**Background**

We sell coding kits online to families and schools. Lessons on sensing and motion need a palm-sized quadcopter that flies indoors under a pupil's own code. Pupils crash it, fetch it from under furniture and fly again. Most returns in this class are for broken parts, so it must survive the parcel and the pupil.

**Goals**

- Hold its height and attitude indoors without the pupil's help.
- Show a coloured signal that code can set, and make front and rear easy to tell apart in flight.
- Fly for 0.07 h, a little over 4 minutes, at a mean draw of no more than 11 W.
- Bounce off walls sideways without the blades catching.
- Let the pupil change the battery and propellers without tools.
- Cost no more than 14 euros ex works, without hand controller and charger.

**Constraints**

- 50,000 a year.
- No more than 90 x 90 mm in plan, 40 mm high and 30 g ready to fly.
- Our hand controller works at 2.4 GHz. Our charger takes single lithium cells of 3.7 V nominal; its lead can be given any plug.
- Rotor speed with propellers fitted: no more than 45,000 rpm.
- A fall of 1.5 m onto a hard floor must not end its flying life.
- Handling loads: 30 N down on a rotor's drive when a propeller is fitted, 30 N on the battery as it is pushed home, 10 N down on the nose.
- Use and storage at 10 to 50 °C.
- The maker is a toy moulder with hand assembly. Moulds for hard plastic must open in a straight line, as side cores are outside the tooling budget.

**Design reasoning**

**What four minutes and 1.5 metres ask for**

Flight time fixes the cell first. 11 W for 0.07 h is 0.77 Wh, so I need a 3.7 V cell of at least 210 mAh. A 220 mAh pouch holds 0.81 Wh, weighs 6 g and measures 27 x 18 x 7.5 mm with its protection board. At 30C it gives 6.6 A.

I start with an allowance of 22 g for the aircraft and overrun it. Motors take 6.8 g, the cell 6, the large mouldings and propellers about 8.7, the board with its parts about 3, and small items 0.6. That is about 25 g, so each rotor must lift a little over 6 g to hover.

A fall of 1.5 m brings 0.025 kg x 9.81 x 1.5 m = 0.37 J. No frame this light takes that elastically, so I want a plastic that yields before it breaks.

**Four discs with a body between them**

The largest propellers would hover on the least power. If four rings touched in a 90 mm square, each could be 45 mm across. But the free circle in the middle would then have a radius of only 22.5 x (√2 - 1) = 9.3 mm, and nothing would be left between the rings for posts, wiring or a cover. I use rings of 34.5 mm on centres 45 mm apart across and 46 mm along. They leave 15 mm from the middle to each ring, and a cross-shaped gap for the body. The propellers are 31 mm across, with about 0.8 mm between tip and ring.

Brushless motors would last longer, but each needs a three-phase driver. The cost aim decides for brushed coreless motors, each switched by one transistor. A geared motor would add a gear pair and a shaft bearing at every corner, so the propeller goes straight on the shaft.

The motor is 6 x 15 mm with a 0.8 mm shaft, 15,000 rpm per volt and 4 A when blocked, which makes its resistance 3.7 / 4 = 0.93 ohm. At full throttle it takes 1.4 A, so it turns at (3.7 - 1.4 x 0.93) x 15,000 = 36,000 rpm. On a full cell, at 4.2 V and 1.6 A, the same sum gives 41,000. The propeller needs about 0.33 mN m in a hover, against a peak of 0.85 from the motor. I estimate 6 g of lift near 22,000 rpm and 15 g at full throttle; a thrust stand must confirm both. The motor's own bushes carry the rotor.

Propellers are injection moulded in PA6, which fills blades 0.5 to 0.7 mm thick. There are two hands, one for each diagonal, yellow in front and white behind. Three flats in the bore crush on the shaft. At 0.85 mN m they must hold 0.85 / 0.4 = 2.1 N at its surface, and a propeller must still pull off by hand.

**One frame for rings, legs and battery**

Rings, spokes, legs, posts and battery bay are one PP moulding. Separate arms would need joints just where a crash bends them. The mould has two plates that part at the rings' lower edge, so most tall walls lean a little and every catch can be reached from above or below.

Each motor is pressed into a collar from above. Two straps run down beside the can and meet in a U, which is the landing foot. A can of 6.0 mm sits in straight lands of 5.9 mm near its two ends, and the drafted bore between them clears it. Warm PP relaxes its grip, so two 0.1 mm hooks also catch the can's shoulder.

Three spokes hold each collar. Two are 1.1 mm wide. The third is a 3.3 mm channel that carries the motor's leads toward the middle. Bridges at nose and tail, and a rib and tie along each side, pass landing loads from ring to ring.

For the battery I weigh a strap against a latch. A strap is one more loose part to lose, so the cell slides in from the nose and is caught behind a 1.6 mm barb on a 4.5 x 1.4 mm tongue. The barb sits 13.1 mm from the tongue's root, so letting the cell past strains the root by 1.5 x 1.4 x 1.6 / 13.1² = 2%, which PP accepts. If a 1.5 m fall stops in 5 mm, the 6 g cell pulls with 0.006 x 9.81 x 1500 / 5 = 18 N. I expect the barb to hold about 28 N, still to be tested. The bay is 8.3 mm high to leave room for swelling, and a sprung leaf in its roof keeps a new cell from rattling.

The cell's middle lies 4.5 mm behind the aircraft's. That alone moves the balance by 6 x 4.5 / 25 = 1.1 mm, which the rear rotors make up with some 5% more thrust.

**Electronics on rubber, under a thin cover**

A board of 26.6 mm square has corners 18.8 mm from its middle. Set parallel to the aircraft, they would run into the rings at 15 mm. I turn it by 45 degrees, so that its sides, at 13.3 mm, face the rings and its corners point into the gaps. It is 0.8 mm FR4 and carries controller, motion sensor, barometer, 2.4 GHz radio, colour lamp and the four motor switches. Four silicone spools hold it. They soften shocks and frame flexing; rotor vibration, at 370 to 680 Hz, is left to the motion sensor's filter. A foam pad shields the barometer from light and rotor wash, and a quarter-wave wire serves the radio.

The canopy is ABS, because it moulds glossy and takes cement, which PP does not. Its wall is 0.95 mm. Snap hooks in its sides would need side cores or openings, so two 1.4 mm screws hold it. A PC window along the nose shows the lamp. It must be milky white; the model still tints it orange-red, which would hold back blue and green.

Motor leads are AWG 30, with 2.5 A plugs on top of the board. A blocked motor draws 4 A, so the controller stops all four when one stays above 2.5 A for 0.1 s. The cell's leads are AWG 24 with a keyed 9 A plug, against a peak of 6.5 A on a full cell. Its socket hangs from the board clear above the cell's path, and the plug is reached from below the nose. There is no switch: plugging in wakes the aircraft.

**Order of work on the bench**

Motors go in first, their plugs threaded down through the collars and their leads pressed up past a clip into each broad spoke. The board comes next, with its spools already in its eyes, and takes two screws. Then follow the motor plugs, the canopy with its window cemented in, two more screws, the propellers and the cell. A repairer lifts the canopy after two screws and reaches every motor plug. A worn motor is pushed out upward past its hooks.

**Against the brief**

- Plan: 79.5 x 80.5 mm, within 90 x 90. Met.
- Height: 34 mm of the 40 allowed, or 34.7 with the thicker soles, which leaves up to 5.3 mm for the pads. Met.
- Mass: about 25 g, under the limit of 30. Met, though over my own allowance.
- Flight time: 0.81 Wh / 11 W = 0.074 h, but only if the cell is emptied. With a fifth held back it is 3.5 minutes at that draw, so the goal is missed. To be tested. A 320 mAh cell of 1.18 Wh, in a larger bay with a stronger latch, should last 0.8 x 1.18 / 12.8 = 0.074 h. But its extra 2.7 g, and 0.5 g allowed for spokes and pads, lift the draw to 10.7 x (28.2 / 25)^1.5 = 12.8 W. May the draw pass 11 W, or will 3.5 minutes do?
- Mean draw: I expect 2.9 A x 3.7 V = 10.7 W. To be tested with the stronger spokes and their pads, as 0.5 g more brings it to 11 W.
- Rotor speed: 41,000 rpm on a full cell, against 45,000. Not yet shown, as the current is an estimate and motors vary. To be measured with propellers fitted; if one runs faster than allowed, the controller must cap the throttle.
- Height hold, attitude hold and side impacts: to be tested. The rings guard the sides only; the blades can be touched from above and below. They can cut a pupil's fingers and hurt eyes, so the kit needs a warning to keep hands, hair and faces clear of them. That alone doesn't close the hazard: a toy safety assessment must settle whether the rings need bars above and below.
- 30 N on a drive: missed at 50 °C. The motor's ledge sees 30 / 1.9 mm² = 16 MPa. The foot's sole, rounded beneath and taken as a simple beam, sees 15 N x 2.6 mm / 1.4 mm³ = 28 MPa. That is only just below PP's yield near 30 MPa at room temperature, and at 50 °C, where PP yields near 20 MPa, the sole will take a set. It must grow downward from 1.8 to 2.5 mm, for 28 x (1.8 / 2.5)² = 15 MPa. Its shape has to be worked out together with the pad beneath it. To be tested warm, together with the motor's end cap, which takes the push from the shaft.
- 30 N on the battery: the stop's two gussets see 30 x 2.6 / 8.8 mm³ = 9 MPa at their root. The path onward through the deck is to be tested.
- 10 N on the nose: the canopy's rim closes a 0.1 mm gap and rests on the front bridge, at about 7 MPa. To be tested with the canopy's own bending.
- 1.5 m fall: missed as drawn, and the weakest point. I estimate 13 N/mm and 1 MPa per newton on four feet, so only flat falls of about 0.1 m stay elastic, and less on one foot. From 1.5 m the spokes' roots will yield, and a drop test must show what set remains. Thicker spokes would help, at the cost of weight and of more blockage below the blades. The spokes must be deeper at their roots and each foot needs a soft pad. The spokes' depth and the pads' thickness and hardness have to be worked out together, with drop tests, so that the blades still run free after the fall.
- 10 to 50 °C: to be tested, above all the motors' grip and the cell.
- Tool-free battery, front from rear: met, by a latch and plug that fingers work, and by yellow propellers in front and white behind.
- Colour signal: open until the window loses its tint.
- Tool-free propellers: to be tested, as the grip on the shaft must hold in flight and still give way to fingers.
- Controller and charger: the radio works at 2.4 GHz, but the link is to be tested. The charger suits the single 3.7 V cell once its lead has the mate of the battery's BT2.0 plug.
- Cost: not costed. Parts, moulding and assembly must be priced for 50,000 a year, against 14 euros, before release. Brushed motors, single-transistor drives, direct drive, the one-piece frame and moulds without side cores serve it.

The model that follows has neither the thicker soles, nor the deeper spokes, nor the pads, nor the milky white window yet. Please hold its release until they are in and tested. The choice of cell waits for your answer on flight time; until then the model keeps the 220 mAh cell.

design.py (build123d, millimetres) builds the pieces and their assembly, and ends with product, the parts list, where each made piece names the folder of its shop programs. Its other words: bodies: what moves as one, the first standing still; joins: how the copies of a body hold; joints: a tree, each at 0 in the pose drawn; flexible: thin and springy; cables: drawn only; order: each copy with the way it comes from, and how far; show: about six seconds of the product at work; yearly: how many are made in a year; spec: the ratings, loads, sizes and flows of such a product; drives: what moves each axis; balances: it walks, flies, swims or balances. Part 1 of 2:

FILE: design.py
"""Palm-sized educational quadcopter: four brushed rotors in ring guards on a one-piece frame.

The hand controller, the charger and the firmware are not part of this design.
"""

import functools
import math

from build123d import *


BASE = (Align.CENTER, Align.CENTER, Align.MIN)
TOP = (Align.CENTER, Align.CENTER, Align.MAX)

# Rotors. The nose points to -y; left and right are the pilot's.
ROTOR_X, ROTOR_Y = 22.5, 23
# name: (side in x, side in y, 1 clockwise from above or -1 anticlockwise, angle of a blade)
ROTORS = {"front left": (1, -1, 1, 2), "front right": (-1, -1, -1, 75), "rear right": (-1, 1, 1, 18), "rear left": (1, 1, -1, 49)}

# Motor: coreless 6 x 15 with a 0.8 shaft
MOTOR_D, MOTOR_L, MOTOR_Z = 6, 15, 4.3
SHAFT_D, SHAFT_OUT, CAN_EDGE = 0.8, 5, 0.3

# Frame
WALL = 0.9
DRAFT, BORE_DRAFT, SEAT_DRAFT, SHUT_OFF = 1, 0.8, 0.6, 3  # degrees on walls, in the collars, in the bay and pilot holes, and on edges where the mould's halves slide shut
RING_R, RING_LIP, RING_Z, RING_H, LIP_R = 17.15, 0.8, 17.4, 5.6, 0.25
COLLAR_D, COLLAR_BORE, COLLAR_Z, COLLAR_TOP = 8, 6.4, 15, 19.6
SEAT_D, SEAT_L, SEAT_LEAD, JAW_W = 5.9, 1.6, 1, 2.4  # the straps' seat and two jaws in the collar grip the can without draft
HOOK_W, HOOK_BITE = 1.2, 0.1  # a hook on each jaw holds the can's shoulder; about 20 N press a motor in and 30 N out
HOOK_Z = MOTOR_Z + MOTOR_L - CAN_EDGE + HOOK_BITE
STRAP_W, FOOT_W, HOLLOW_R, FOOT_SOLE = 4.5, 3.1, 2.35, 1.8
SPOKE_ANGLE, SPOKE_W, SPOKE_LOW, SPOKE_TOP, SPOKE_BLEND = 120, 1.1, 16.4, 19.3, 2
HAUNCH, HAUNCH_L = 1, 1.4  # at the broad spoke's root
ARM_W, ARM_LOW, ARM_TOP, ARM_KNEE, ARM_BLEND = 3.3, 15.8, 18.4, 8, 2.2  # the broad spoke, a channel for the motor's leads
CLIP_AT, CLIP_L, CLIP_REACH, CLIP_T = 13.8, 2.2, 1, 0.8  # the leads are pressed in past the clip under the window
POST_AT, POST_D, POST_TOP, SPIGOT_D, SPIGOT_LEAD = 17.5, 4, 21.4, 2.8, 0.2
PILOT_D, PILOT_DEPTH, PILOT_LEAD = 1.1, 4.7, 0.15  # for tapping screws of 1.4
RIB_T, RIB_TOP, TIE_L, KEY_AT, WEB_LOW = 1.1, 20.6, 21.7, 13, 14.5
BRIDGE_T, SADDLE_W, SADDLE_Z, REST_AT, REST_GAP = 1.4, 5.6, 20.9, 5.1, 0.1
WING_DECK, NOSE_DECK, TAIL_DECK = (11.5, 19.5), (-21.5, -15.3), (12, 20)  # from and to
DECK_HOLE, DECK_HOLE_AT = 3, 3.2

# Battery: a 751825 cell, and 2 longer with its protection board
CELL_W, CELL_L, CELL_H, CELL_FRONT, CELL_R, CELL_EDGE = 18, 27, 7.5, -9, 1.2, 0.5
TAPE_L, TAPE_STEP = 4.5, 0.6

# Its bay takes a pack of up to 27.5 x 18.5, swollen to 8.2
BAY_W, BAY_L, BAY_H, BAY_FRONT = 18.6, 27.7, 8.3, CELL_FRONT - 0.1
HOOP, HOOP_T, FLOOR_T, ROOT_BLEND = (4, 8.3), 1.1, 1.4, 1
CHEEK_T, CHEEK_LOW, MOUTH_Y, MOUTH_L, MOUTH_FLARE = 0.8, 13, -8.3, 2.5, 1.1
ROOF_Z, RAIL_X, RAMP_L, RAMP_H = 16.6, 6, 1.5, 0.4
LEAF_X, LEAF_TIP, LEAF_TOE, LEAF_PRESS = (1, 4.9), 2, 0.7, 0.5  # the leaf is moulded this far into a new cell
LATCH_X, LATCH_END = (-4.9, -0.4), -14.6
BARB_H, BARB_LAND, BARB_RAMP = 1.6, 0.6, 2.8  # square behind; the cell comes out only while the latch's tab is held down
STOP_Z, STOP_W, STOP_END = 12.5, 12.4, 23.5
CELL_Z = ROOF_Z - BAY_H
CRADLE_Z = CELL_Z - FLOOR_T

# Damper and main board; the board is a square set on its corner, with a nose that carries the lamp
DAMPER_D, DAMPER_WAIST, DAMPER_LIP = 5, 3.9, 1.2
DAMPER_SQUEEZE = 0.15  # each lip is this much taller before the screw is home
BOARD_SIDE, BOARD_T, BOARD_TURN, EAR_D, EAR_BLEND = 26.6, 0.8, 45, 6.2, 1
BOARD_NOSE, BOARD_HOLLOW, LAMP_AT = (-25.4, -11), 19, (0, -22.6)
NOTCH_W, NOTCH_DEPTH, NOTCH_R = 2.8, 1.2, 0.6  # each motor's leads come up through a notch
BOARD_Z = POST_TOP + DAMPER_LIP
SPIGOT_TOP = BOARD_Z + BOARD_T + DAMPER_LIP
SOCKET_AT, SOCKET_PITCH, SOCKET_W, SOCKET_L, SOCKET_H = 9, 1.2, 4.2, 4.5, 1.4  # Molex Pico-EZmate
SOCKET_WALL, SOCKET_FLOOR, PLUG_H, PLUG_KEY = 0.5, 0.3, 1.6, 0.6
ANTENNA_AT, ANTENNA_HOLE = (7.6, 11.8), 0.6
ANTENNA_D, ANTENNA_RISE, ANTENNA_BEND, ANTENNA_RUN, ANTENNA_TAIL = 0.5, 5.5, 2, 24, 0.5  # a quarter wave at 2.4 GHz
ANTENNA_HEADING, ANTENNA_SLOPE = -83, 7  # its tip presses on the canopy, so that it doesn't ring
BAROMETER_AT, BAROMETER_SIZE = (-7.5, 6.5), (2.5, 2, 0.95)
FOAM_W, FOAM_T, FOAM_R = 4.6, 3, 0.8

# Battery connector BT2.0: the socket stands mouth down under the board, clear above the battery's way, and the plug hangs under the nose
LINK_AT, LINK_W, LINK_T, LINK_OUT = (3.3, -12.9), 6.2, 3.4, 7.5
LINK_H, LINK_IN, LINK_WALL, LINK_KEY, LINK_LEAD = 5.5, 4.5, 0.5, 1, 0.25
LINK_PITCH, LINK_PIN, LINK_TAIL, LINK_HOLE = 2, 1, 1.6, 1.2
PLUG_GRIP = 0.04

# Leads over their insulation, and their bends: AWG 30 to the motors, AWG 24 from the battery
LEAD_D, LEAD_BEND, LEAD_BOW = 0.6, 1.9, (5.4, 8)  # the bow's reach from the motor's axis, and its height
SUPPLY_D, SUPPLY_BEND, SUPPLY_TURN = 1.2, 3.7, 40

# Canopy
SHELL, LEAN, SHOULDER_R = 0.95, 6, 1.8  # the wall is near the thinnest that fills in ABS
RIM_Z, APRON_Z, APRON_X, APRON_Y = 22.7, 19.5, 20.2, 26.8
FLANK_R, NOSE_Y, NOSE_R, WING_X, WING_R, CORNER_R = 17.45, 30.7, 7, 22, 11, 2.8
WELL_D, WELL_FLOOR, SCREW_HOLE, WELL_DEPTH, WELL_EDGE, ROOT_R = 3.1, 1, 1.8, 5, 0.25, 0.3
ROOF_X = (0, 2.5, 4.4, 5.5, 6.3, 7.1, 8.1, 10, 17, 25)
ROOF = {  # y: the roof's height at each ROOF_X; the spine steps down to the wings in a crease
    -32: (25.8, 25.5, 24.8, 24.2, 23.7, 23.3, 23.0, 22.7, 21.8, 21.2),
    -24: (29.7, 29.4, 28.6, 27.8, 27.0, 26.3, 25.9, 25.4, 23.6, 21.8),
    -16: (32.2, 32.0, 31.3, 30.5, 29.6, 28.8, 28.4, 27.8, 25.5, 22.8),
    -8: (33.6, 33.4, 32.8, 32.1, 31.3, 30.5, 30.1, 29.5, 27.3, 24.1),
    0: (34.0, 33.8, 33.3, 32.7, 32.0, 31.3, 30.9, 30.3, 28.0, 24.6),
    8: (33.7, 33.5, 32.9, 32.3, 31.6, 30.8, 30.1, 29.2, 26.1, 22.9),
    16: (32.4, 32.2, 31.6, 31.0, 30.4, 29.7, 28.9, 27.6, 24.2, 21.5),
    24: (30.0, 29.8, 29.2, 28.7, 28.2, 27.7, 27.0, 25.8, 22.8, 20.8),
    32: (25.4, 25.2, 24.7, 24.3, 24.0, 23.6, 23.2, 22.4, 21.0, 20.2)}

# Lamp window: a strip along the nose, flush with the roof
WINDOW_Y, WINDOW_L, WINDOW_W = -21.3, 15, 1.8
WINDOW_PLAY, BRIM_W, BRIM_L, BRIM_Y, BRIM_T = 0.08, 3.6, 14.4, -20.4, 1  # its brim is cemented under the roof

# Propeller, 31 mm class; heights from the hub's underside
PROP_Z, PROP_R, BLADES = 20.1, 15.5, 4
HUB_D, HUB_H, HUB_WALL, HUB_BOSS, HUB_POCKET = 6, 4.7, 0.8, 2.3, 4.4
PIP_R, PIP_H = 1.2, 0.2  # the gate's pip on the dome
BORE_D, BORE_FLATS = 0.8, 0.7  # three flats in the bore crush on the shaft
BORE_DEPTH = MOTOR_Z + MOTOR_L + SHAFT_OUT - PROP_Z  # the shaft's tip is the stop
BLADE_T, BLADE_EDGE, CAMBER = 0.7, 0.5, 0.3
BLADE_BACK, BLADE_FORE, TIP_R = -3.5, 5.1, 0.9
TWIST = ((1, 2.4, 48), (4.75, 2.4, 37), (8.5, 2.3, 28), (12.25, 2.3, 22), (16, 2.3, 17))  # radius, height, blade angle
LEADING = ((2, 1.3), (5, 3.1), (8, 3.9), (12, 3.2), (16, 1.8))  # radius, distance ahead of the blade's axis
TRAILING = ((2, -1.6), (8, -2.2), (16, -2.1))

# Screws
SCREW_D, SCREW_PITCH, HEAD_D, HEAD_H = 1.4, 0.63, 2.7, 1.15
CANOPY_SCREW_L, BOARD_SCREW_L = 5, 4
RECESS_L, RECESS_W, RECESS_DEPTH = 1.4, 0.35, 0.6
FLANGE_D, FLANGE_T = 4, 0.3  # the board's screws


def slope(degrees):
    return math.tan(math.radians(degrees))


def corner(name):
    """A rotor's place on the floor, with x along the broad spoke toward the middle."""
    sx, sy = ROTORS[name][:2]
    return Location((sx * ROTOR_X, sy * ROTOR_Y, 0), (0, 0, math.degrees(math.atan2(-sy, -sx))))


def leg_wedge(top=COLLAR_Z):
    """The slab that a leg's two straps and its foot are cut from."""
    half = (FOOT_W + (STRAP_W - FOOT_W) * top / COLLAR_Z) / 2
    with BuildPart() as wedge:
        with BuildSketch(Plane.XZ):
            Polygon((-FOOT_W / 2, 0), (FOOT_W / 2, 0), (half, top), (-half, top), align=None)
        extrude(amount=COLLAR_D / 2 + 1, both=True)
    return wedge.part


def motor_jaws():
    """Two jaws across the collar, each with its hook. They lie clear of the straps, so the mould forms them from below, and the collar springs oval to let the can by."""
    seat, bore, can = SEAT_D / 2, COLLAR_BORE / 2, MOTOR_D / 2
    jaw = ((seat, HOOK_Z - SEAT_L), (can + HOOK_BITE, COLLAR_Z), (bore + 0.2, COLLAR_Z), (bore + 0.2, COLLAR_TOP), (bore, COLLAR_TOP), (seat, HOOK_Z))
    hook = ((can, HOOK_Z - HOOK_BITE), (bore + 0.2, HOOK_Z - HOOK_BITE), (bore + 0.2, COLLAR_TOP), (bore, COLLAR_TOP), (can - HOOK_BITE, HOOK_Z))
    with BuildPart() as jaws:
        for section, width in ((jaw, JAW_W), (hook, HOOK_W)):
            with BuildPart() as band:
                with BuildSketch(Plane.XZ):
                    Polygon(*section, align=None)
                revolve(axis=Axis.Z)
                with BuildSketch(Plane.XY.offset(COLLAR_TOP)):
                    Rectangle(COLLAR_D + 1, width)
                extrude(amount=COLLAR_Z - COLLAR_TOP - 1, taper=SHUT_OFF, mode=Mode.INTERSECT)
    return jaws.part


def clip_pad():
    """The tapered room from the window in the broad spoke down to the clip's underside; the clip is its foot."""
    with BuildPart() as pad:
        with BuildSketch(Plane.XY.offset(ARM_LOW)):
            with Locations((CLIP_AT, (ARM_W - WALL) / 2)):
                Rectangle(CLIP_L, CLIP_REACH + WALL / 2, align=(Align.CENTER, Align.MAX))
        extrude(amount=RING_Z - ARM_LOW, taper=-SHUT_OFF)
    return pad.part


def guard():
    """One ring with its spokes, motor collar and landing leg."""
    r, run = COLLAR_D / 2, slope(DRAFT)
    with BuildPart() as leg:
        with BuildSketch(Plane.XZ):
            with BuildLine():
                waist = r - run * (RING_Z - r)
                foot = RadiusArc((0, 0), (waist, waist), -waist)
                Polyline(foot @ 1, (r - run * (RING_Z - COLLAR_Z), COLLAR_Z), (0, COLLAR_Z), (0, 0))
            make_face()
        revolve(axis=Axis.Z)
        add(leg_wedge(), mode=Mode.INTERSECT)
        # The hollow of the U, where the leads leave the motor; its rim is the motor's ledge
        with BuildSketch(Plane.YZ):
            with Locations((0, FOOT_SOLE + HOLLOW_R)):
                Circle(HOLLOW_R)
        extrude(amount=r, both=True, mode=Mode.SUBTRACT)
    with BuildPart() as part:
        add(leg.part)
        with BuildSketch(Plane.XZ) as section:
            Polygon((0, COLLAR_Z), (r - run * (RING_Z - COLLAR_Z), COLLAR_Z), (r, RING_Z), (r - run * (COLLAR_TOP - RING_Z), COLLAR_TOP), (0, COLLAR_TOP), align=None)
            flare = run * RING_H
            Polygon((RING_R - RING_LIP - flare, RING_Z), (RING_R + flare, RING_Z), (RING_R, RING_Z + RING_H), (RING_R - RING_LIP, RING_Z + RING_H), align=None)
            fillet(section.vertices().group_by(Axis.Y)[-1], LIP_R)
        revolve(axis=Axis.Z)
        # Two slim spokes that rise to the ring, deepest at the collar, where a landing bends them
        inner, outer = r - WALL / 2, RING_R - RING_LIP / 2
        for turn in (SPOKE_ANGLE, -SPOKE_ANGLE):
            with BuildSketch(Plane.XZ.rotated((0, 0, turn))):
                Polygon((inner, SPOKE_LOW), (outer - WALL, RING_Z), (outer, RING_Z), (outer, SPOKE_TOP), (inner, SPOKE_TOP), align=None)
            extrude(amount=SPOKE_W / 2, both=True)
        # Each spoke flares into the ring; the broad one also runs up the ring's wall in a small haunch
        with BuildPart():
            for turn, width, blend, rise in ((SPOKE_ANGLE, SPOKE_W, SPOKE_BLEND, 0), (-SPOKE_ANGLE, SPOKE_W, SPOKE_BLEND, 0), (0, ARM_W, ARM_BLEND, HAUNCH)):
                aside = width / 2 + blend - 0.05
                along = math.sqrt((outer - blend - 0.2) ** 2 - aside ** 2)
                with BuildSketch(Plane.XY.offset(RING_Z).rotated((0, 0, turn))):
                    with Locations((along, 0)):
                        Rectangle(2 * blend, 2 * aside, align=(Align.MIN, Align.CENTER))
                        with GridLocations(0, 2 * aside, 1, 2):
                            Circle(blend, mode=Mode.SUBTRACT)
                    Circle(outer, mode=Mode.INTERSECT)
                extrude(amount=SPOKE_TOP + rise - RING_Z)
            with Locations((0, 0, SPOKE_TOP)):
                Cone(outer - HAUNCH_L, outer + 0.1, HAUNCH, align=BASE, mode=Mode.SUBTRACT)
        # The broad spoke, open below and deepest at the ring, with a window over the clip that holds the leads
        with BuildSketch(Plane.XZ):
            Polygon((0, ARM_LOW), (outer, ARM_LOW), (outer, SPOKE_TOP), (CLIP_AT, SPOKE_TOP), (ARM_KNEE, ARM_TOP), (0, ARM_TOP), align=None)
        extrude(amount=ARM_W / 2, both=True)
        with BuildSketch(Plane.XY.offset(ARM_LOW)):
            Rectangle(RING_R + 1, ARM_W - 2 * WALL, align=(Align.MIN, Align.CENTER))
            Circle(r, mode=Mode.SUBTRACT)
        extrude(amount=RING_Z - ARM_LOW, mode=Mode.SUBTRACT)
        with Locations((CLIP_AT, 0, RING_Z)):
            Box(CLIP_L + 0.4, ARM_W - 2 * WALL, SPOKE_TOP - RING_Z, align=BASE, mode=Mode.SUBTRACT)
        add(clip_pad().split(Plane.XY.offset(ARM_LOW + CLIP_T), keep=Keep.BOTTOM))
        # Motor seat: straight between the straps, where it grips the can's foot; above it a lead-in, and a bore that clears the can
        seat, bore, top = SEAT_D / 2, COLLAR_BORE / 2, MOTOR_Z + SEAT_L
        with BuildSketch(Plane.XZ):
            Polygon((0, MOTOR_Z), (seat, MOTOR_Z), (seat, top), (bore - slope(BORE_DRAFT) * (COLLAR_TOP - top - SEAT_LEAD), top + SEAT_LEAD), (bore, COLLAR_TOP), (0, COLLAR_TOP), align=None)
        revolve(axis=Axis.Z, mode=Mode.SUBTRACT)
        add(motor_jaws())
    return part.part


def basket():
    """The solid that the bay's floor is hollowed from: a hoop under the cell's middle, and the latch that runs forward from it."""
    with BuildPart() as part:
        for up in (0, RING_Z - CRADLE_Z):
            grow, side = up * slope(SHUT_OFF), BAY_W / 2 + HOOP_T + up * slope(SEAT_DRAFT)
            left, right, front, back = LATCH_X[0] - grow, LATCH_X[1] + grow, HOOP[0] - grow, HOOP[1] + grow
            with BuildSketch(Plane.XY.offset(CRADLE_Z + up)) as plan:
                Polygon((left, LATCH_END - grow), (right, LATCH_END - grow), (right, front), (side, front), (side, back), (-side, back), (-side, front), (left, front), align=None)
                fillet(plan.vertices().filter_by(lambda v: abs(v.X) < BAY_W / 2), ROOT_BLEND)
        loft(ruled=True)
    return part.part


def cradle():
    """Hoop and latch. The cell slides in from the nose, bends the latch down by its ramp, and is caught behind the barb."""
    crest, half = CELL_Z + BARB_H, BAY_W / 2
    with BuildPart() as room:
        with BuildSketch(Plane.YZ):
            Polygon((LATCH_END - 1, CELL_Z - 2 * RAMP_H), (LATCH_END + 1, CELL_Z), (BAY_FRONT - BARB_LAND - BARB_RAMP, CELL_Z), (BAY_FRONT - BARB_LAND, crest), (BAY_FRONT, crest),
                    (BAY_FRONT, CELL_Z), (HOOP[1] + 1, CELL_Z), (HOOP[1] + 1, RING_Z), (LATCH_END - 1, RING_Z), align=None)
        extrude(amount=BAY_W, both=True)
        with BuildSketch(Plane.XZ) as across:
            flare = half + (RING_Z - CRADLE_Z) * slope(SEAT_DRAFT)
            Polygon((-half, CRADLE_Z), (half, CRADLE_Z), (flare, RING_Z), (-flare, RING_Z), align=None)
        extrude(amount=BAY_L, both=True, mode=Mode.INTERSECT)
    with BuildPart() as part:
        add(basket())
        add(room.part, mode=Mode.SUBTRACT)
        # A haunch in each corner of the hoop, inside the cell's rounded edge
        with BuildPart() as haunch:
            with BuildSketch(Plane.XZ):
                Polygon((half - RAMP_H, CELL_Z), (half + RAMP_H, CELL_Z), (half + RAMP_H, CELL_Z + 2 * RAMP_H), align=None)
                mirror(about=Plane.YZ)
            extrude(amount=BAY_L, both=True)
            add(basket(), mode=Mode.INTERSECT)
    return part.part


def cheek():
    """The bay's left wall ahead of the hoop; it flares at the mouth, and its lower edge runs down to the hoop's foot."""
    inside, lean = BAY_W / 2, (RING_Z - CRADLE_Z) * slope(SEAT_DRAFT)
    outside, bend = inside + CHEEK_T + 2 * lean, MOUTH_Y + MOUTH_L
    with BuildPart() as part:
        with BuildSketch(Plane.XY.offset(RING_Z)):
            Polygon((inside, HOOP[0] + 1), (inside, bend), (inside + MOUTH_FLARE, MOUTH_Y), (outside + MOUTH_FLARE, MOUTH_Y), (outside, bend), (outside, HOOP[0] + 1), align=None)
        extrude(amount=RING_Z - CRADLE_Z, dir=(0, 0, -1), taper=SEAT_DRAFT)
        with BuildSketch(Plane.YZ):
            Polygon((MOUTH_Y - 1, CRADLE_Z - 1), (HOOP[0] + 1, CRADLE_Z - 1), (HOOP[0] + 1, CELL_Z), (HOOP[0], CELL_Z), (MOUTH_Y - 1, CHEEK_LOW), align=None)
        extrude(amount=BAY_W, mode=Mode.SUBTRACT)
        add(basket(), mode=Mode.SUBTRACT)
    return part.part


def leaf_line(up):
    """The roof leaf from its root to its toe, this far above its underside."""
    low = CELL_Z + CELL_H - LEAF_PRESS
    return [(MOUTH_Y + MOUTH_L, ROOF_Z + up), (LEAF_TIP, low + up), (LEAF_TIP + LEAF_TOE, low + LEAF_TOE / 3 + up)]


def bay_roof():
    """A flat rail over each edge of the cell, turned up at the mouth, and a leaf that holds a cell of any thickness on the floor."""
    bend, top = MOUTH_Y + MOUTH_L, ROOF_Z + WALL
    lip = [(bend, top), (MOUTH_Y, RING_Z + WALL), (MOUTH_Y, RING_Z), (bend, ROOF_Z)]
    with BuildPart() as part:
        with BuildSketch(Plane.YZ.offset(RAIL_X)):
            Polygon(*lip, (HOOP[0], ROOF_Z), (HOOP[0], top), align=None)
        extrude(amount=WING_DECK[0] + RIB_T / 2 - RAIL_X)
        mirror(about=Plane.YZ)
        with BuildSketch(Plane.YZ.offset(LEAF_X[0])):
            Polygon(*lip, align=None)
        extrude(amount=RAIL_X - LEAF_X[0])
        with BuildSketch(Plane.YZ.offset(LEAF_X[0])):
            Polygon(*leaf_line(0), *leaf_line(WALL)[::-1], align=None)
        extrude(amount=LEAF_X[1] - LEAF_X[0])
        # The rails end at the hoop, so that the mould reaches its floor from above
        add(basket(), mode=Mode.SUBTRACT)
        with Locations((0, HOOP[0] - (RING_Z - CRADLE_Z) * slope(SHUT_OFF), RING_Z)):
            Box(2 * WING_DECK[1], 1, WALL, align=(Align.CENTER, Align.MIN, Align.MIN), mode=Mode.SUBTRACT)
    return part.part


def end_decks():
    """Nose and tail decks lie level with the bay's roof, each with a ramp for the cell; a bridge over each carries a landing from ring to ring."""
    with BuildPart() as part:
        for start, end in (NOSE_DECK, TAIL_DECK):
            with BuildSketch(Plane.YZ):
                Polygon((start, ROOF_Z + RAMP_H), (start + RAMP_L, ROOF_Z), (end, ROOF_Z), (end, ROOF_Z + WALL), (start, ROOF_Z + WALL), align=None)
            extrude(amount=WING_DECK[0], both=True)
        with BuildSketch(Plane.XY.offset(ROOF_Z + WALL)):
            with GridLocations(0, 2 * POST_AT, 1, 2):
                Rectangle(BAY_W, BRIDGE_T)
        extrude(amount=RIM_Z - REST_GAP - ROOF_Z - WALL, taper=DRAFT)
        # The bridges' ends rise to just under the canopy's rim, and take a push on it; between them they slope down to pass under the damper
        with BuildSketch(Plane.XZ):
            Polygon((-SADDLE_W / 2, SADDLE_Z), (SADDLE_W / 2, SADDLE_Z), (REST_AT, RIM_Z - REST_GAP), (-REST_AT, RIM_Z - REST_GAP), align=None)
        extrude(amount=ROTOR_Y, both=True, mode=Mode.SUBTRACT)
        # The battery socket keys the board: turned any other way it lands on this rib or on a wing's, and the board stays off its posts
        with BuildSketch(Plane.XY.offset(ROOF_Z + WALL)):
            with Locations((0, KEY_AT)):
                Rectangle(2 * WING_DECK[0], WALL)
        extrude(amount=RIB_TOP - ROOF_Z - WALL, taper=SEAT_DRAFT)
        with GridLocations(2 * ROTOR_X, 2 * ROTOR_Y, 2, 2):
            Cylinder(RING_R - RING_LIP + 0.1, RIM_Z + 1, align=BASE, mode=Mode.SUBTRACT)
    return part.part


def battery_stop():
    """Hangs from the tail deck, braced at each side by a gusset that runs out under a ring."""
    face = BAY_FRONT + BAY_L
    with BuildPart() as stop:
        with BuildSketch(Plane.XY.offset(RING_Z)):
            with Locations((0, STOP_END)):
                Rectangle(STOP_W, STOP_END - face, align=(Align.CENTER, Align.MAX))
                Rectangle(STOP_W - 2 * RIB_T, STOP_END - face - RIB_T, align=(Align.CENTER, Align.MAX), mode=Mode.SUBTRACT)
        extrude(amount=STOP_Z - RING_Z, taper=DRAFT)
        with BuildSketch(Plane.YZ):
            Polygon((face + RIB_T + WALL, STOP_Z), (STOP_END, STOP_Z), (STOP_END, ROOF_Z), align=None)
        extrude(amount=STOP_W, both=True, mode=Mode.SUBTRACT)
    return stop.part


@functools.cache
def make_frame():
    one, wall = guard(), cheek()
    hoop_in = BAY_W / 2 + (RING_Z - CRADLE_Z) * slope(SEAT_DRAFT)
    hoop_end = HOOP[1] + (RING_Z - CRADLE_Z) * slope(SHUT_OFF)
    with BuildPart() as frame:
        for name in ROTORS:
            add(one.moved(corner(name)))
        # Wing decks, which reach in over the bay's walls
        with BuildSketch(Plane.XY.offset(RING_Z)):
            with GridLocations(sum(WING_DECK), 0, 2, 1):
                Rectangle(WING_DECK[1] - WING_DECK[0], ROTOR_Y)
            with Locations((0, MOUTH_Y)), GridLocations(hoop_in + WING_DECK[0], 0, 2, 1):
                Rectangle(WING_DECK[0] - hoop_in, hoop_end - MOUTH_Y, align=(Align.CENTER, Align.MIN))
            with GridLocations(2 * ROTOR_X, 2 * ROTOR_Y, 2, 2):
                Circle(RING_R - RING_LIP / 2, mode=Mode.SUBTRACT)
            with GridLocations(WING_DECK[0] + RIB_T / 2 + POST_AT, 2 * DECK_HOLE_AT, 2, 2):
                Circle(DECK_HOLE / 2, mode=Mode.SUBTRACT)
        extrude(amount=WALL)
        # A rib from ring to ring through each wing post, and one along each wing deck's inner edge
        with BuildSketch(Plane.XY.offset(RING_Z + WALL)):
            for apart in (2 * POST_AT, 2 * WING_DECK[0] + RIB_T):
                with GridLocations(apart, 0, 2, 1):
                    Rectangle(RIB_T, ROTOR_Y)
            with GridLocations(2 * ROTOR_X, 2 * ROTOR_Y, 2, 2):
                Circle(RING_R - RING_LIP / 2, mode=Mode.SUBTRACT)
        extrude(amount=RIB_TOP - RING_Z - WALL, taper=DRAFT)
        # Under the deck that rib goes on as a tie, which carries a landing from broad spoke to broad spoke
        with BuildSketch(Plane.XY.offset(RING_Z)):
            with GridLocations(2 * WING_DECK[0] + RIB_T, 0, 2, 1):
                Rectangle(RIB_T, TIE_L)
        extrude(amount=ARM_LOW - RING_Z, taper=DRAFT)
        # At the bay's mouth the tie is thickened in to the flared wall
        with BuildSketch(Plane.XY.offset(ARM_LOW)):
            Polygon((BAY_W / 2 + MOUTH_FLARE + 0.2, MOUTH_Y), (WING_DECK[0] + RIB_T / 2, -TIE_L / 2), (WING_DECK[0] + RIB_T / 2, MOUTH_Y + 2 * MOUTH_L),
                    (BAY_W / 2 + CHEEK_T / 2, MOUTH_Y + MOUTH_L), align=None)
            mirror(about=Plane.YZ)
        extrude(amount=RING_Z - ARM_LOW)
        # A web under each wing deck braces the bay's wall
        with BuildSketch(Plane.XZ):
            Polygon((BAY_W / 2 + CHEEK_T, WEB_LOW), (POST_AT, RING_Z), (BAY_W / 2 + CHEEK_T, RING_Z), align=None)
            mirror(about=Plane.YZ)
        extrude(amount=WALL / 2, both=True)
        add(cradle())
        add(wall)
        mirror(wall, about=Plane.YZ)
        add(bay_roof())
        add(end_decks())
        add(battery_stop())
        # Posts, each with a spigot for its damper and a pilot hole for its screw
        with Locations((0, 0, RING_Z)), PolarLocations(POST_AT, 4):
            Cone(POST_D / 2 + (POST_TOP - RING_Z) * slope(DRAFT), POST_D / 2, POST_TOP - RING_Z, align=BASE)
        with Locations((0, 0, POST_TOP)), PolarLocations(POST_AT, 4):
            Cone(SPIGOT_D / 2 + (SPIGOT_TOP - POST_TOP) * slope(DRAFT), SPIGOT_D / 2, SPIGOT_TOP - POST_TOP, align=BASE)
        chamfer(frame.edges().group_by(Axis.Z)[-1], SPIGOT_LEAD)
        with Locations((0, 0, SPIGOT_TOP)), PolarLocations(POST_AT, 4):
            Cone(PILOT_D / 2 - PILOT_DEPTH * slope(SEAT_DRAFT), PILOT_D / 2, PILOT_DEPTH, align=TOP, mode=Mode.SUBTRACT)
            Cone(PILOT_D / 2 - PILOT_LEAD, PILOT_D / 2 + PILOT_LEAD, 2 * PILOT_LEAD, align=TOP, mode=Mode.SUBTRACT)
    return frame.part


@functools.cache
def roof(inset):
    """All that lies under the canopy's arched spine and falling wings, less a wall of that thickness."""
    stations, sections = list(ROOF), []
    for k, y in enumerate(stations):
        before, after, row = stations[max(k - 1, 0)], stations[min(k + 1, len(stations) - 1)], []
        for i, x in enumerate(ROOF_X):
            a, b = max(i - 1, 0), min(i + 1, len(ROOF_X) - 1)
            along, across = (ROOF[after][i] - ROOF[before][i]) / (after - before), (ROOF[y][b] - ROOF[y][a]) / (ROOF_X[b] - ROOF_X[a]) if x else 0
            drop = inset * math.hypot(1, along, across) / (1 + across ** 2)
            row.append((x + drop * across, y, ROOF[y][i] - drop))
        points = [(-x, y, z) for x, y, z in row[:0:-1]] + row
        skirt = Wire.make_polygon([points[-1], (points[-1][0], y, COLLAR_Z), (points[0][0], y, COLLAR_Z), points[0]], close=False)
        sections.append(Wire([Edge.make_spline(points, parameters=[-x for x in ROOF_X[:0:-1]] + list(ROOF_X)), *skirt.edges()]))
    return Solid.make_loft(sections)


@functools.cache
def hood(inset=0):
    """The canopy as a solid, or with an inset the room inside it."""
    with BuildSketch() as spine:
        SlotOverall(2 * (NOSE_Y - inset), 2 * (NOSE_R - inset), rotation=90)
        Rectangle(2 * (ROTOR_X - FLANK_R - inset), 2 * NOSE_Y + 2, mode=Mode.INTERSECT)
    with BuildPart() as part:
        with BuildSketch(Plane.XY.offset(APRON_Z)) as plan:
            SlotOverall(2 * (WING_X - inset), 2 * (WING_R - inset))
            Rectangle(ROTOR_X, 2 * ROTOR_Y)
            with GridLocations(2 * ROTOR_X, 2 * ROTOR_Y, 2, 2):
                Circle(FLANK_R + inset, mode=Mode.SUBTRACT)
            add(spine.sketch)
            fillet([v for v in plan.vertices() if min(abs(v.X), abs(v.Y)) > 1 and (abs(v.X) > POST_AT or abs(v.Y) > ROTOR_Y + 1)], CORNER_R - inset)
        extrude(amount=ROOF[0][0] + 0.5 - APRON_Z)
        draft(part.faces().filter_by(Plane.XY, reverse=True), Plane.XY.offset(RIM_Z), LEAN)
        add(roof(inset), mode=Mode.INTERSECT)
        fillet(part.faces().filter_by(GeomType.BSPLINE).sort_by(SortBy.AREA)[-1].edges(), SHOULDER_R - inset)
    return part.part


def ring_relief():
    """What is cut from the canopy's skirt where it passes the rings; nose, tail and wing tips stay as aprons."""
    with BuildPart() as part:
        with BuildSketch(Plane.XY.offset(RIM_Z)):
            Rectangle(2 * APRON_X, 2 * APRON_Y)
        with BuildSketch(Plane.XY.offset(APRON_Z - 1)):
            flare = (RIM_Z - APRON_Z + 1) * slope(LEAN)
            Rectangle(2 * (APRON_X + flare), 2 * (APRON_Y + flare))
        loft(ruled=True)
    return part.part


@functools.cache
def canopy_outside():
    """The solid canopy with its two screw wells."""
    with BuildPart() as part:
        add(hood())
        with Locations((0, 0, SPIGOT_TOP + WELL_FLOOR)), GridLocations(2 * POST_AT, 0, 2, 1):
            Cone(WELL_D / 2, WELL_D / 2 + WELL_DEPTH * slope(DRAFT), WELL_DEPTH, align=BASE, mode=Mode.SUBTRACT)
        fillet(part.edges(Select.LAST).filter_by(GeomType.BSPLINE).filter_by(lambda e: math.hypot(abs((e @ 0.5).X) - POST_AT, (e @ 0.5).Y) < WELL_D / 2 + 0.1), WELL_EDGE)
        with Locations((0, 0, SPIGOT_TOP)), GridLocations(2 * POST_AT, 0, 2, 1):
            Cylinder(SCREW_HOLE / 2, WELL_FLOOR, align=BASE, mode=Mode.SUBTRACT)
    return part.part


@functools.cache
def canopy_inside():
    """The room under the canopy, less the bosses that seat on the wing posts."""
    with BuildPart() as part:
        add(hood(SHELL))
        with Locations((0, 0, SPIGOT_TOP)), GridLocations(2 * POST_AT, 0, 2, 1):
            Cone(WELL_D / 2 + SHELL, WELL_D / 2 + SHELL + WELL_DEPTH * slope(DRAFT), WELL_DEPTH, align=BASE, mode=Mode.SUBTRACT)
        fillet(part.edges(Select.LAST).filter_by(GeomType.BSPLINE).filter_by(lambda e: math.hypot(abs((e @ 0.5).X) - POST_AT, (e @ 0.5).Y) < WELL_D / 2 + SHELL + 0.1), ROOT_R)
    return part.part


def strip(y, length, width):
    """An upright bar with round ends, along the nose."""
    with BuildPart() as part:
        with BuildSketch(Plane.XY.offset(RIM_Z)):
            with Locations((0, y)):
                SlotOverall(length, width, rotation=90)
        extrude(amount=ROOF[0][0] - RIM_Z)
    return part.part


def window_slot():
    return strip(WINDOW_Y, WINDOW_L, WINDOW_W)


@functools.cache
def make_canopy():
    with BuildPart() as canopy:
        add(canopy_outside())
        add(canopy_inside(), mode=Mode.SUBTRACT)
        add(ring_relief(), mode=Mode.SUBTRACT)
        add(window_slot(), mode=Mode.SUBTRACT)
    return canopy.part


@functools.cache
def window_outside():
    """The lamp window's strip and brim, before their underside is cut."""
    with BuildPart() as part:
        for bar, inset in ((strip(WINDOW_Y, WINDOW_L - 2 * WINDOW_PLAY, WINDOW_W - 2 * WINDOW_PLAY), 0), (strip(BRIM_Y, BRIM_L, BRIM_W), SHELL)):
            with BuildPart():
                add(bar)
                add(roof(inset), mode=Mode.INTERSECT)
    return part.part


def make_lamp_window():
    with BuildPart() as window:
        add(window_outside())
        add(roof(SHELL + BRIM_T), mode=Mode.SUBTRACT)
    return window.part


def blade_line(radius, height, angle, side):
    """A blade's upper (1), middle (0) or lower (-1) line at one radius; the blade lies along x and leads with -y."""
    places = ((BLADE_BACK, 0, BLADE_EDGE), ((BLADE_BACK + BLADE_FORE) / 2, 2 * CAMBER, BLADE_T), (BLADE_FORE, 0, BLADE_EDGE))
    secant = 1 / math.cos(math.radians(angle))
    return Edge.make_bezier(*[(radius, -ahead, height + ahead * slope(angle) + 2 * (bow - CAMBER) + side * secant * (t + (t - BLADE_EDGE)) / 2) for ahead, bow, t in places])


def twisted_sheet(upper, lower):
    """The loft between two lines that are functions of a row of TWIST."""
    pairs = [(upper(*row), lower(*row)) for row in TWIST]
    return Solid.make_loft([Wire([a, Edge.make_line(a @ 1, b @ 1), b, Edge.make_line(b @ 0, a @ 0)]) for a, b in pairs])


@functools.cache
def make_propeller_a():
    """Turns clockwise, seen from above."""
    sheet = twisted_sheet(functools.partial(blade_line, side=1), functools.partial(blade_line, side=-1))
    with BuildPart() as blade:
        with BuildSketch(Plane.XY.offset(-1)) as outline:
            with BuildLine():
                lead = Spline([(r, -ahead) for r, ahead in LEADING])
                trail = Spline([(r, -ahead) for r, ahead in TRAILING])
                Line(lead @ 0, trail @ 0)
                Line(lead @ 1, trail @ 1)
            make_face()
            Circle(PROP_R, mode=Mode.INTERSECT)
            fillet(outline.vertices().sort_by(Axis.X)[-3:].filter_by(lambda v: abs(v.Y) > 1), TIP_R)
        extrude(amount=HUB_H + 2)
        add(sheet, mode=Mode.INTERSECT)
    with BuildPart() as propeller:
        with BuildSketch(Plane.XZ):
            with BuildLine():
                dome = RadiusArc((HUB_D / 2, HUB_H), (0, HUB_H + HUB_D / 2), -HUB_D / 2)
                Polyline(dome @ 1, (0, 0), (HUB_D / 2, 0), dome @ 0)
            make_face()
        revolve(axis=Axis.Z)
        with Locations((0, 0, HUB_H + HUB_D / 2 + PIP_H)):
            Sphere(PIP_R, align=TOP)
        with PolarLocations(0, BLADES):
            add(blade.part)
        # The hub is cored out round the boss that grips the shaft
        with BuildSketch(Plane.XZ) as hollows:
            lean, rim = HUB_POCKET * slope(DRAFT), HUB_D / 2 - HUB_WALL
            Polygon((HUB_BOSS / 2, 0), (rim, 0), (rim - lean, HUB_POCKET), (HUB_BOSS / 2 + lean, HUB_POCKET), align=None)
            fillet(hollows.vertices().group_by(Axis.Y)[-1], HUB_WALL / 2)
            Polygon((0, 0), (BORE_D / 2 + 0.2, 0), (0, BORE_D + 0.4), align=None)
        revolve(axis=Axis.Z, mode=Mode.SUBTRACT)
        with BuildSketch():
            Circle(BORE_D / 2)
            RegularPolygon(BORE_FLATS / 2, 3, major_radius=False, mode=Mode.INTERSECT)
        extrude(amount=BORE_DEPTH, mode=Mode.SUBTRACT)
    return propeller.part


@functools.cache
def make_propeller_b():
    """Turns anticlockwise."""
    with BuildPart() as propeller:
        add(make_propeller_a())
        mirror(about=Plane.XZ, mode=Mode.REPLACE)
    return propeller.part


def make_damper():
    """As moulded; z = 0 is the shoulder of its post."""
    height = 2 * (DAMPER_LIP + DAMPER_SQUEEZE) + BOARD_T
    with BuildPart() as damper:
        with BuildSketch(Plane.XZ) as section:
            with Locations((SPIGOT_D / 2, -DAMPER_SQUEEZE)):
                Rectangle((DAMPER_D - SPIGOT_D) / 2, height, align=(Align.MIN, Align.MIN))
            fillet(section.vertices().group_by(Axis.X)[-1], 0.5)
            with Locations((DAMPER_WAIST / 2, DAMPER_LIP)):
                Rectangle(DAMPER_D, BOARD_T, align=(Align.MIN, Align.MIN), mode=Mode.SUBTRACT)
        revolve(axis=Axis.Z)
    return damper.part


def on_board(x, y):
    """A place in the aircraft's plan, in the board's own x and y."""
    return tuple(Vector(x, y).rotate(Axis.Z, -BOARD_TURN))[:2]


SUPPLY_AT = {pole: on_board(LINK_AT[0] + side * LINK_PITCH / 2, LINK_AT[1]) for pole, side in (("plus", -1), ("minus", 1))}


@functools.cache
def board_outline():
    half = BOARD_SIDE / 2
    with BuildSketch() as nose:
        with Locations((0, BOARD_NOSE[0])):
            Rectangle(2 * (half * math.sqrt(2) + BOARD_NOSE[1]), BOARD_NOSE[1] - BOARD_NOSE[0], align=(Align.CENTER, Align.MIN))
        with Locations((0, -ROTOR_Y)), GridLocations(2 * ROTOR_X, 0, 2, 1):
            Circle(BOARD_HOLLOW, mode=Mode.SUBTRACT)
        fillet(nose.vertices().group_by(Axis.Y)[0], EAR_BLEND)
    with BuildSketch() as outline:
        Rectangle(BOARD_SIDE, BOARD_SIDE)
        with PolarLocations(POST_AT, 3, start_angle=-BOARD_TURN, angular_range=270):
            Circle(EAR_D / 2)
        fillet([v for v in outline.vertices() if abs(max(abs(v.X), abs(v.Y)) - half) < 1e-6 < abs(v.X - v.Y)], EAR_BLEND)
        add(nose.sketch, rotation=-BOARD_TURN)
        with PolarLocations(half, 4):
            RectangleRounded(2 * NOTCH_DEPTH, NOTCH_W, NOTCH_R, mode=Mode.SUBTRACT)
    return outline.sketch


def make_main_board():
    outline = board_outline()
    with BuildPart() as board:
        with BuildSketch():
            add(outline)
            with PolarLocations(POST_AT, 4, start_angle=BOARD_TURN):
                Circle(DAMPER_WAIST / 2, mode=Mode.SUBTRACT)
            with Locations(*SUPPLY_AT.values()):
                Circle(LINK_HOLE / 2, mode=Mode.SUBTRACT)
            with Locations(ANTENNA_AT):
                Circle(ANTENNA_HOLE / 2, mode=Mode.SUBTRACT)
        extrude(amount=BOARD_T)
    return board.part


def make_antenna():
    """From its soldered tail up through the board, then rising along under the spine."""
    top, reach = ANTENNA_TAIL + BOARD_T + ANTENNA_RISE, ANTENNA_BEND + ANTENNA_RUN
    with BuildPart() as antenna:
        with BuildLine(Plane.XZ):
            FilletPolyline((0, 0), (0, top), (reach, top + reach * slope(ANTENNA_SLOPE)), radius=ANTENNA_BEND)
        with BuildSketch():
            Circle(ANTENNA_D / 2)
        sweep()
    return antenna.part


def make_barometer():
    """Metal lid with its pressure port."""
    with BuildPart() as barometer:
        Box(*BAROMETER_SIZE, align=BASE)
        with Locations((0.7, 0, BAROMETER_SIZE[2])):
            Cylinder(0.15, 0.3, align=TOP, mode=Mode.SUBTRACT)
    return barometer.part


def make_barometer_foam():
    """Open-cell; keeps light and rotor wash from the barometer's port. Stuck to the board round its edge, it is squeezed by a third over the lid."""
    with BuildPart() as foam:
        with BuildSketch():
            RectangleRounded(FOAM_W, FOAM_W, FOAM_R)
        extrude(amount=FOAM_T)
    return foam.part


def make_motor():
    """Can, end cap, and the fixed magnet with the shaft's bushes; the end cap stands on z = 0."""
    r, bore = MOTOR_D / 2, SHAFT_D / 2 + 0.02
    with BuildPart() as motor:
        with BuildSketch(Plane.XZ):
            Polygon((0, 0), (r - 0.2, 0), (r, 0.2), (r, MOTOR_L - CAN_EDGE), (r - CAN_EDGE, MOTOR_L), (1.1, MOTOR_L), (1.1, MOTOR_L + 0.4), (bore, MOTOR_L + 0.4),
                    (bore, 4.5), (1.9, 4.5), (1.9, MOTOR_L - 0.6), (r - 0.3, MOTOR_L - 0.6), (r - 0.3, 2), (bore, 2), (bore, 1), (0, 1), align=None)
        revolve(axis=Axis.Z)
    return motor.part


def make_motor_rotor():
    """Shaft, commutator, disc and ironless cup winding."""
    r, tip = SHAFT_D / 2, MOTOR_L + SHAFT_OUT
    with BuildPart() as rotor:
        with BuildSketch(Plane.XZ):
            Polygon((0, 1.05), (r, 1.05), (r, 2.1), (0.8, 2.1), (0.8, 3.6), (2.5, 3.6), (2.5, MOTOR_L - 1.2), (2.1, MOTOR_L - 1.2), (2.1, 4.4), (r, 4.4),
                    (r, tip - 0.1), (r - 0.1, tip), (0, tip), align=None)
        revolve(axis=Axis.Z)
    return rotor.part


def plug_plan(grip, play):
    """A motor plug from above: its body, the neck that its leads leave by toward +x, and a key at one side of its back."""
    length, width = SOCKET_L - 3 * SOCKET_WALL, SOCKET_W - 2 * SOCKET_WALL
    with BuildSketch() as plan:
        with Locations((SOCKET_WALL / 2, 0)):
            Rectangle(length - 2 * play, width + grip)
        Rectangle(SOCKET_L / 2, 2 * SOCKET_PITCH - 2 * play, align=(Align.MIN, Align.CENTER))
        with Locations((SOCKET_WALL - SOCKET_L / 2 + play, SOCKET_PITCH / 2)):
            Rectangle(SOCKET_L / 2, PLUG_KEY - 2 * play, align=(Align.MIN, Align.CENTER))
    return plan.sketch


def make_motor_socket():
    """A tray on the board's top at z = 0, with a lead-in along each side; the plug is pressed in from above."""
    plan, width = plug_plan(0, 0), SOCKET_W - 2 * SOCKET_WALL
    with BuildPart() as socket:
        Box(SOCKET_L, SOCKET_W, SOCKET_H, align=BASE)
        with BuildSketch(Plane.XY.offset(SOCKET_FLOOR)):
            add(plan)
        extrude(amount=SOCKET_H, mode=Mode.SUBTRACT)
        chamfer(socket.edges().group_by(Axis.Z)[-1].filter_by(Axis.X).filter_by(lambda e: abs(abs(e.center().Y) - width / 2) < 1e-6), SOCKET_WALL / 2)
    return socket.part


def make_motor_plug():
    plan = plug_plan(PLUG_GRIP, 0.05)
    with BuildPart() as plug:
        with BuildSketch(Plane.XY.offset(SOCKET_FLOOR)):
            add(plan)
        extrude(amount=PLUG_H - SOCKET_FLOOR)
    return plug.part


def make_battery():
    """A pouch cell; the lower, taped end at -y holds its tabs and protection board."""
    with BuildPart() as battery:
        with BuildSketch(Plane.XZ):
            RectangleRounded(CELL_W, CELL_H, CELL_R, align=(Align.CENTER, Align.MIN))
        extrude(amount=CELL_L / 2, both=True)
        fillet(battery.faces().filter_by(Plane.XZ).edges(), CELL_EDGE)
        with BuildSketch(Plane.YZ):
            with Locations((-CELL_L / 2, CELL_H)):
                Polygon((0, 0), (0, -TAPE_STEP), (TAPE_L - TAPE_STEP, -TAPE_STEP), (TAPE_L, 0), align=None)
        extrude(amount=CELL_W, both=True, mode=Mode.SUBTRACT)
    return battery.part


def link_plan(inset, grip=0):
    """The battery connector's section; the two cut corners at its front key it."""
    with BuildSketch() as plan:
        Rectangle(LINK_W - 2 * inset + grip, LINK_T - 2 * inset)
        chamfer(plan.vertices().group_by(Axis.Y)[0], LINK_KEY - inset / 2)
    return plan.sketch


def make_battery_socket():
    """Hangs from the board's underside at z = 0, mouth down, soldered through by its two solid pins."""
    outside, inside = link_plan(0), link_plan(LINK_WALL)
    with BuildPart() as socket:
        extrude(outside, amount=-LINK_H)
        with BuildSketch(Plane.XY.offset(-LINK_H)):
            add(inside)
        extrude(amount=LINK_IN, mode=Mode.SUBTRACT)
        chamfer(socket.faces().sort_by(Axis.Z)[0].inner_wires()[0].edges(), LINK_LEAD)
        with Locations((0, 0, LINK_TAIL)), GridLocations(LINK_PITCH, 0, 2, 1):
            Cylinder(LINK_PIN / 2, LINK_TAIL + LINK_H - 1, align=TOP)
    return socket.part


def make_battery_plug():
    """In the socket's coordinates; a ridge on each side of its grip takes a finger's pull."""
    nose, grip = link_plan(LINK_WALL, PLUG_GRIP), link_plan(0)
    with BuildPart() as plug:
        with BuildSketch(Plane.XY.offset(-LINK_H)):
            add(nose)
        extrude(amount=LINK_IN)
        chamfer(plug.edges().group_by(Axis.Z)[-1], LINK_LEAD)
        with BuildSketch(Plane.XY.offset(-LINK_H)):
            add(grip)
        extrude(amount=-LINK_OUT)
        with Locations((0, 0, 1 - LINK_H - LINK_OUT)):
            Box(LINK_W + LINK_WALL, LINK_T - 2 * LINK_KEY, LINK_WALL, align=BASE)
        with GridLocations(LINK_PITCH, 0, 2, 1):
            Cylinder(LINK_PIN / 2, LINK_H, align=TOP, mode=Mode.SUBTRACT)
    return plug.part


def tapping_screw(length, flange):
    """Pan head with a cross recess, on a flange of that thickness."""
    r, top = SCREW_D / 2, flange + HEAD_H
    with BuildPart() as screw:
        with BuildSketch(Plane.XZ) as section:
            Polygon((0, -length), (0.15, -length), (r, 0.8 * SCREW_D - length), (r, 0), (HEAD_D / 2, 0), (HEAD_D / 2, top), (0, top), align=None)
            fillet(section.vertices().group_by(Axis.Y)[-1].sort_by(Axis.X)[-1], 0.55)
        revolve(axis=Axis.Z)
        if flange:
            Cylinder(FLANGE_D / 2, flange, align=BASE)
        with BuildSketch(Plane.XY.offset(top)):
            Rectangle(RECESS_L, RECESS_W)
            Rectangle(RECESS_W, RECESS_L)
        extrude(amount=-RECESS_DEPTH, mode=Mode.SUBTRACT)
    return screw.part


def make_canopy_screw():
    return tapping_screw(CANOPY_SCREW_L, 0)


def make_board_screw():
    return tapping_screw(BOARD_SCREW_L, FLANGE_T)


ON_BOARD = Location((0, 0, BOARD_Z), (0, 0, BOARD_TURN))


def rotor_place(name, z, turn=0):
    sx, sy, _, angle = ROTORS[name]
    return Location((sx * ROTOR_X, sy * ROTOR_Y, z), (0, 0, angle * turn))


def socket_place(name):
    """On the board, at the edge that faces this rotor, with x toward the rotor."""
    sx, sy = ROTORS[name][:2]
    return Location((0, 0, BOARD_Z + BOARD_T), (0, 0, math.degrees(math.atan2(sy, sx)))) * Pos(SOCKET_AT, 0, 0)


def cable(d, colour, way):
    return {"d": d, "finish": f"{colour} plastic", "through": [["frame", [round(v, 2) for v in at], [round(v, 3) for v in heading]] for at, heading in way]}


def motor_lead(name, side, colour):
    """Out of the end cap, round in a slack bow beside the leg, along the broad spoke, then up behind the ring and through the board's notch to the plug."""
    place, pin = corner(name), (socket_place(name) * Pos(SOCKET_L / 2, -side * SOCKET_PITCH / 2, (SOCKET_FLOOR + PLUG_H) / 2)).position
    y, bend, rise, run_z = side * (LEAD_D / 2 + 0.05), LEAD_BEND, COLLAR_D / 2 + LEAD_D / 2 + 0.05, RING_Z - LEAD_D / 2 - 0.1
    end = (place.inverse() * Pos(pin)).position
    way = [((rise - 2 * bend, y, MOTOR_Z), (0, 0, -1)), ((rise - bend, y, MOTOR_Z - bend), (1, 0, 0)), ((rise, y, MOTOR_Z), (0, 0, 1)), ((LEAD_BOW[0], y, LEAD_BOW[1]), (0, 0, 1)),
           ((rise, y, run_z - bend), (0, 0, 1)), ((rise + bend, y, run_z), (1, 0, 0)),
           ((end.X - 2 * bend, y, run_z), (1, 0, 0)), ((end.X - bend, y, run_z + bend), (0, 0, 1)), ((end.X - bend, end.Y, end.Z - bend), (0, 0, 1)), (tuple(end), (1, 0, 0))]
    return cable(LEAD_D, colour, [((place * Pos(at)).position, (place * Pos(heading)).position - place.position) for at, heading in way])


def battery_lead(side, colour):
    """From a corner of the cell's taped end forward over the latch, down, and round in a loop that leaves room to pull the plug."""
    end, bend = Vector(LINK_AT[0] + side * LINK_PITCH / 2, LINK_AT[1], BOARD_Z - LINK_H - LINK_OUT), SUPPLY_BEND
    toward = Vector(1, 0, 0).rotate(Axis.Z, SUPPLY_TURN)
    fall = end - toward * 2 * bend
    out = Vector(CELL_R - CELL_W / 2 + (3 + side) * LINK_PITCH / 2, CELL_FRONT, end.Z + bend)
    ahead = Vector(fall.X - out.X, fall.Y - out.Y + bend / 2, 0).normalized()
    return cable(SUPPLY_D, colour, [(out, (0, -1, 0)), (fall - ahead * bend + Vector(0, 0, bend), ahead), (fall, (0, 0, -1)), (end - toward * bend - Vector(0, 0, bend), toward), (end, (0, 0, 1))])

if __name__ == "__main__":
    motor, rotor, prop_a, prop_b = make_motor(), make_motor_rotor(), make_propeller_a(), make_propeller_b()
    damper, socket, plug = make_damper(), make_motor_socket(), make_motor_plug()
    canopy_screw, board_screw = make_canopy_screw(), make_board_screw()
    antenna_foot = (ON_BOARD * Pos(*ANTENNA_AT, -ANTENNA_TAIL)).position
    assembly = Compound(children=[
        Location() * make_frame(),  # Frame-1
        Location() * make_canopy(),  # Canopy-1
        Location() * make_lamp_window(),  # Lamp window-1
        rotor_place("front left", MOTOR_Z) * motor,  # Motor CW-1
        rotor_place("rear right", MOTOR_Z) * motor,  # Motor CW-2
        rotor_place("front right", MOTOR_Z) * motor,  # Motor CCW-1
        rotor_place("rear left", MOTOR_Z) * motor,  # Motor CCW-2
        rotor_place("front left", MOTOR_Z) * rotor,  # Motor CW rotor-1
        rotor_place("rear right", MOTOR_Z) * rotor,  # Motor CW rotor-2
        rotor_place("front right", MOTOR_Z) * rotor,  # Motor CCW rotor-1
        rotor_place("rear left", MOTOR_Z) * rotor,  # Motor CCW rotor-2
        rotor_place("front left", PROP_Z, 1) * prop_a,  # Yellow propeller A-1
        rotor_place("rear right", PROP_Z, 1) * prop_a,  # White propeller A-1
        rotor_place("front right", PROP_Z, 1) * prop_b,  # Yellow propeller B-1
        rotor_place("rear left", PROP_Z, 1) * prop_b,  # White propeller B-1
        ON_BOARD * make_main_board(),  # Main board-1
        *[Rot(0, 0, 90 * k) * Pos(POST_AT, 0, POST_TOP) * damper for k in range(4)],  # Damper
        *[socket_place(name) * socket for name in ROTORS],  # Motor socket
        *[socket_place(name) * plug for name in ROTORS],  # Motor plug
        Location(antenna_foot, (0, 0, ANTENNA_HEADING)) * make_antenna(),  # Antenna-1
        ON_BOARD * Pos(*BAROMETER_AT, BOARD_T) * make_barometer(),  # Barometer-1
        ON_BOARD * Pos(*BAROMETER_AT, BOARD_T) * make_barometer_foam(),  # Barometer foam-1
        *[Pos(0, side * POST_AT, SPIGOT_TOP) * board_screw for side in (1, -1)],  # Board screw
        *[Pos(side * POST_AT, 0, SPIGOT_TOP + WELL_FLOOR) * canopy_screw for side in (1, -1)],  # Canopy screw
        Pos(0, CELL_FRONT + CELL_L / 2, CELL_Z) * make_battery(),  # Battery-1
        Pos(*LINK_AT, BOARD_Z) * make_battery_socket(),  # Battery socket-1
        Pos(*LINK_AT, BOARD_Z) * make_battery_plug(),  # Battery plug-1
    ])

MOTOR_CW = "brushed coreless motor 0615 (6 x 15 mm), 3.7 V, 1.4 A, 15000 rpm/V, clockwise"
MOTOR_CCW = "brushed coreless motor 0615 (6 x 15 mm), 3.7 V, 1.4 A, 15000 rpm/V, anticlockwise"
# rotor: its motor's can, its motor's rotor, its propeller
DRIVES = {"front left": ("Motor CW-1", "Motor CW rotor-1", "Yellow propeller A-1"), "front right": ("Motor CCW-1", "Motor CCW rotor-1", "Yellow propeller B-1"),
          "rear right": ("Motor CW-2", "Motor CW rotor-2", "White propeller A-1"), "rear left": ("Motor CCW-2", "Motor CCW rotor-2", "White propeller B-1")}
FOUR, UP, DOWN = (1, 2, 3, 4), [0, 0, 1], [0, 0, -1]

product = {
    "name": "Educational quadcopter drone",
    "yearly": 50000,
    "pieces": {
        "Frame": {"folder": "frame", "material": "PP", "finish": "#141416 plastic"},
        "Canopy": {"folder": "canopy", "material": "ABS", "finish": "#141416 glossy plastic"},
        "Lamp window": {"folder": "lamp_window", "material": "PC", "finish": "#f0603c translucent plastic"},
        "Yellow propeller A": {"folder": "propeller_a", "material": "PA6", "finish": "#ffd21e plastic"},
        "White propeller A": {"folder": "propeller_a", "material": "PA6", "finish": "#f6efe8 plastic"},
        "Yellow propeller B": {"folder": "propeller_b", "material": "PA6", "finish": "#ffd21e plastic"},
        "White propeller B": {"folder": "propeller_b", "material": "PA6", "finish": "#f6efe8 plastic"},
        "Main board": {"folder": "main_board", "material": "FR4", "finish": "green"},
        "Damper": {"folder": "damper", "material": "silicone", "finish": "black rubber"},
        "Antenna": {"folder": "antenna", "material": "copper", "finish": "tin", "flexible": True},
        "Barometer foam": {"folder": "barometer_foam", "material": "foam", "finish": "dark grey foam"},
        "Motor CW": {"bought": MOTOR_CW, "material": "steel", "finish": "nickel", "grams": 1.35},
        "Motor CW rotor": {"bought": MOTOR_CW, "material": "steel", "finish": "stainless steel", "grams": 0.35},
        "Motor CCW": {"bought": MOTOR_CCW, "material": "steel", "finish": "nickel", "grams": 1.35},
        "Motor CCW rotor": {"bought": MOTOR_CCW, "material": "steel", "finish": "stainless steel", "grams": 0.35},
        "Motor socket": {"bought": "Molex Pico-EZmate 78171-0002 header, 2 pins, 1.2 mm, 2.5 A", "material": "PA6", "finish": "white plastic", "grams": 0.04},
        "Motor plug": {"bought": "Molex Pico-EZmate 78172-0002 plug, 2 pins, 1.2 mm, 2.5 A on AWG 30", "material": "PA6", "finish": "white plastic", "grams": 0.03},
        "Barometer": {"bought": "Bosch BMP280 pressure sensor, LGA 2.5 x 2", "material": "steel", "finish": "nickel", "grams": 0.01},
        "Battery": {"bought": "lithium polymer battery 751825, 3.7 V 220 mAh 30C, 0.81 Wh, with protection board, 27 x 18 x 7.5 in all", "material": "aluminium laminate pouch",
                    "finish": "#c4c6ca plastic", "grams": 6},
        "Battery socket": {"bought": "BT2.0 board socket, 2 solid pins, 2.0 mm, keyed, 9 A", "material": "PA6", "finish": "white plastic", "grams": 0.2},
        "Battery plug": {"bought": "BT2.0 plug, 2 pins, 2.0 mm, keyed, 9 A", "material": "PA6", "finish": "white plastic", "grams": 0.25},
        "Canopy screw": {"bought": "TAPPING 1.4x5", "finish": "nickel"},
        "Board screw": {"bought": "washer-head tapping screw PWA 1.4 x 4", "material": "steel", "finish": "nickel", "grams": 0.11,
                        "threads": [{"male": True, "d": SCREW_D, "pitch": -SCREW_PITCH, "from": [0, 0, 0], "to": [0, 0, -BOARD_SCREW_L]}]}},
    "bodies": {"frame": ["Frame-1"], **{f"{name} rotor": [rotor, propeller] for name, (_, rotor, propeller) in DRIVES.items()}},
    "joins": [*([can, "Frame-1", "press"] for can, _, _ in DRIVES.values()),
              *([propeller, rotor, "press"] for _, rotor, propeller in DRIVES.values()),
              *([f"Motor socket-{k}", "Main board-1", "solder"] for k in FOUR),
              *([f"Motor plug-{k}", f"Motor socket-{k}", "press"] for k in FOUR),
              ["Antenna-1", "Main board-1", "solder"], ["Barometer-1", "Main board-1", "solder"], ["Barometer foam-1", "Main board-1", "glue"], ["Lamp window-1", "Canopy-1", "glue"],
              ["Battery-1", "Frame-1", "snap"], ["Battery socket-1", "Main board-1", "solder"], ["Battery plug-1", "Battery socket-1", "press"]],
    "joints": [{"name": f"{name} propeller", "type": "hinge", "on": "frame", "moves": f"{name} rotor", "at": [sx * ROTOR_X, sy * ROTOR_Y, PROP_Z], "axis": UP}
               for name, (sx, sy, _, _) in ROTORS.items()],
    # Direct drive. The motor gives its rated torque up to 45,000 rpm. The propeller takes that torque in a hover, near 22,000 rpm and 6 g of lift;
    # at full throttle it takes the peak, and holds the motor to about 36,000 rpm and 15 g.
    "drives": [{"joint": f"{name} propeller", "by": [can, rotor], "rated": 0.00033, "peak": 0.00085, "speed": 270000, "brake": False} for name, (can, rotor, _) in DRIVES.items()],
    "balances": True,
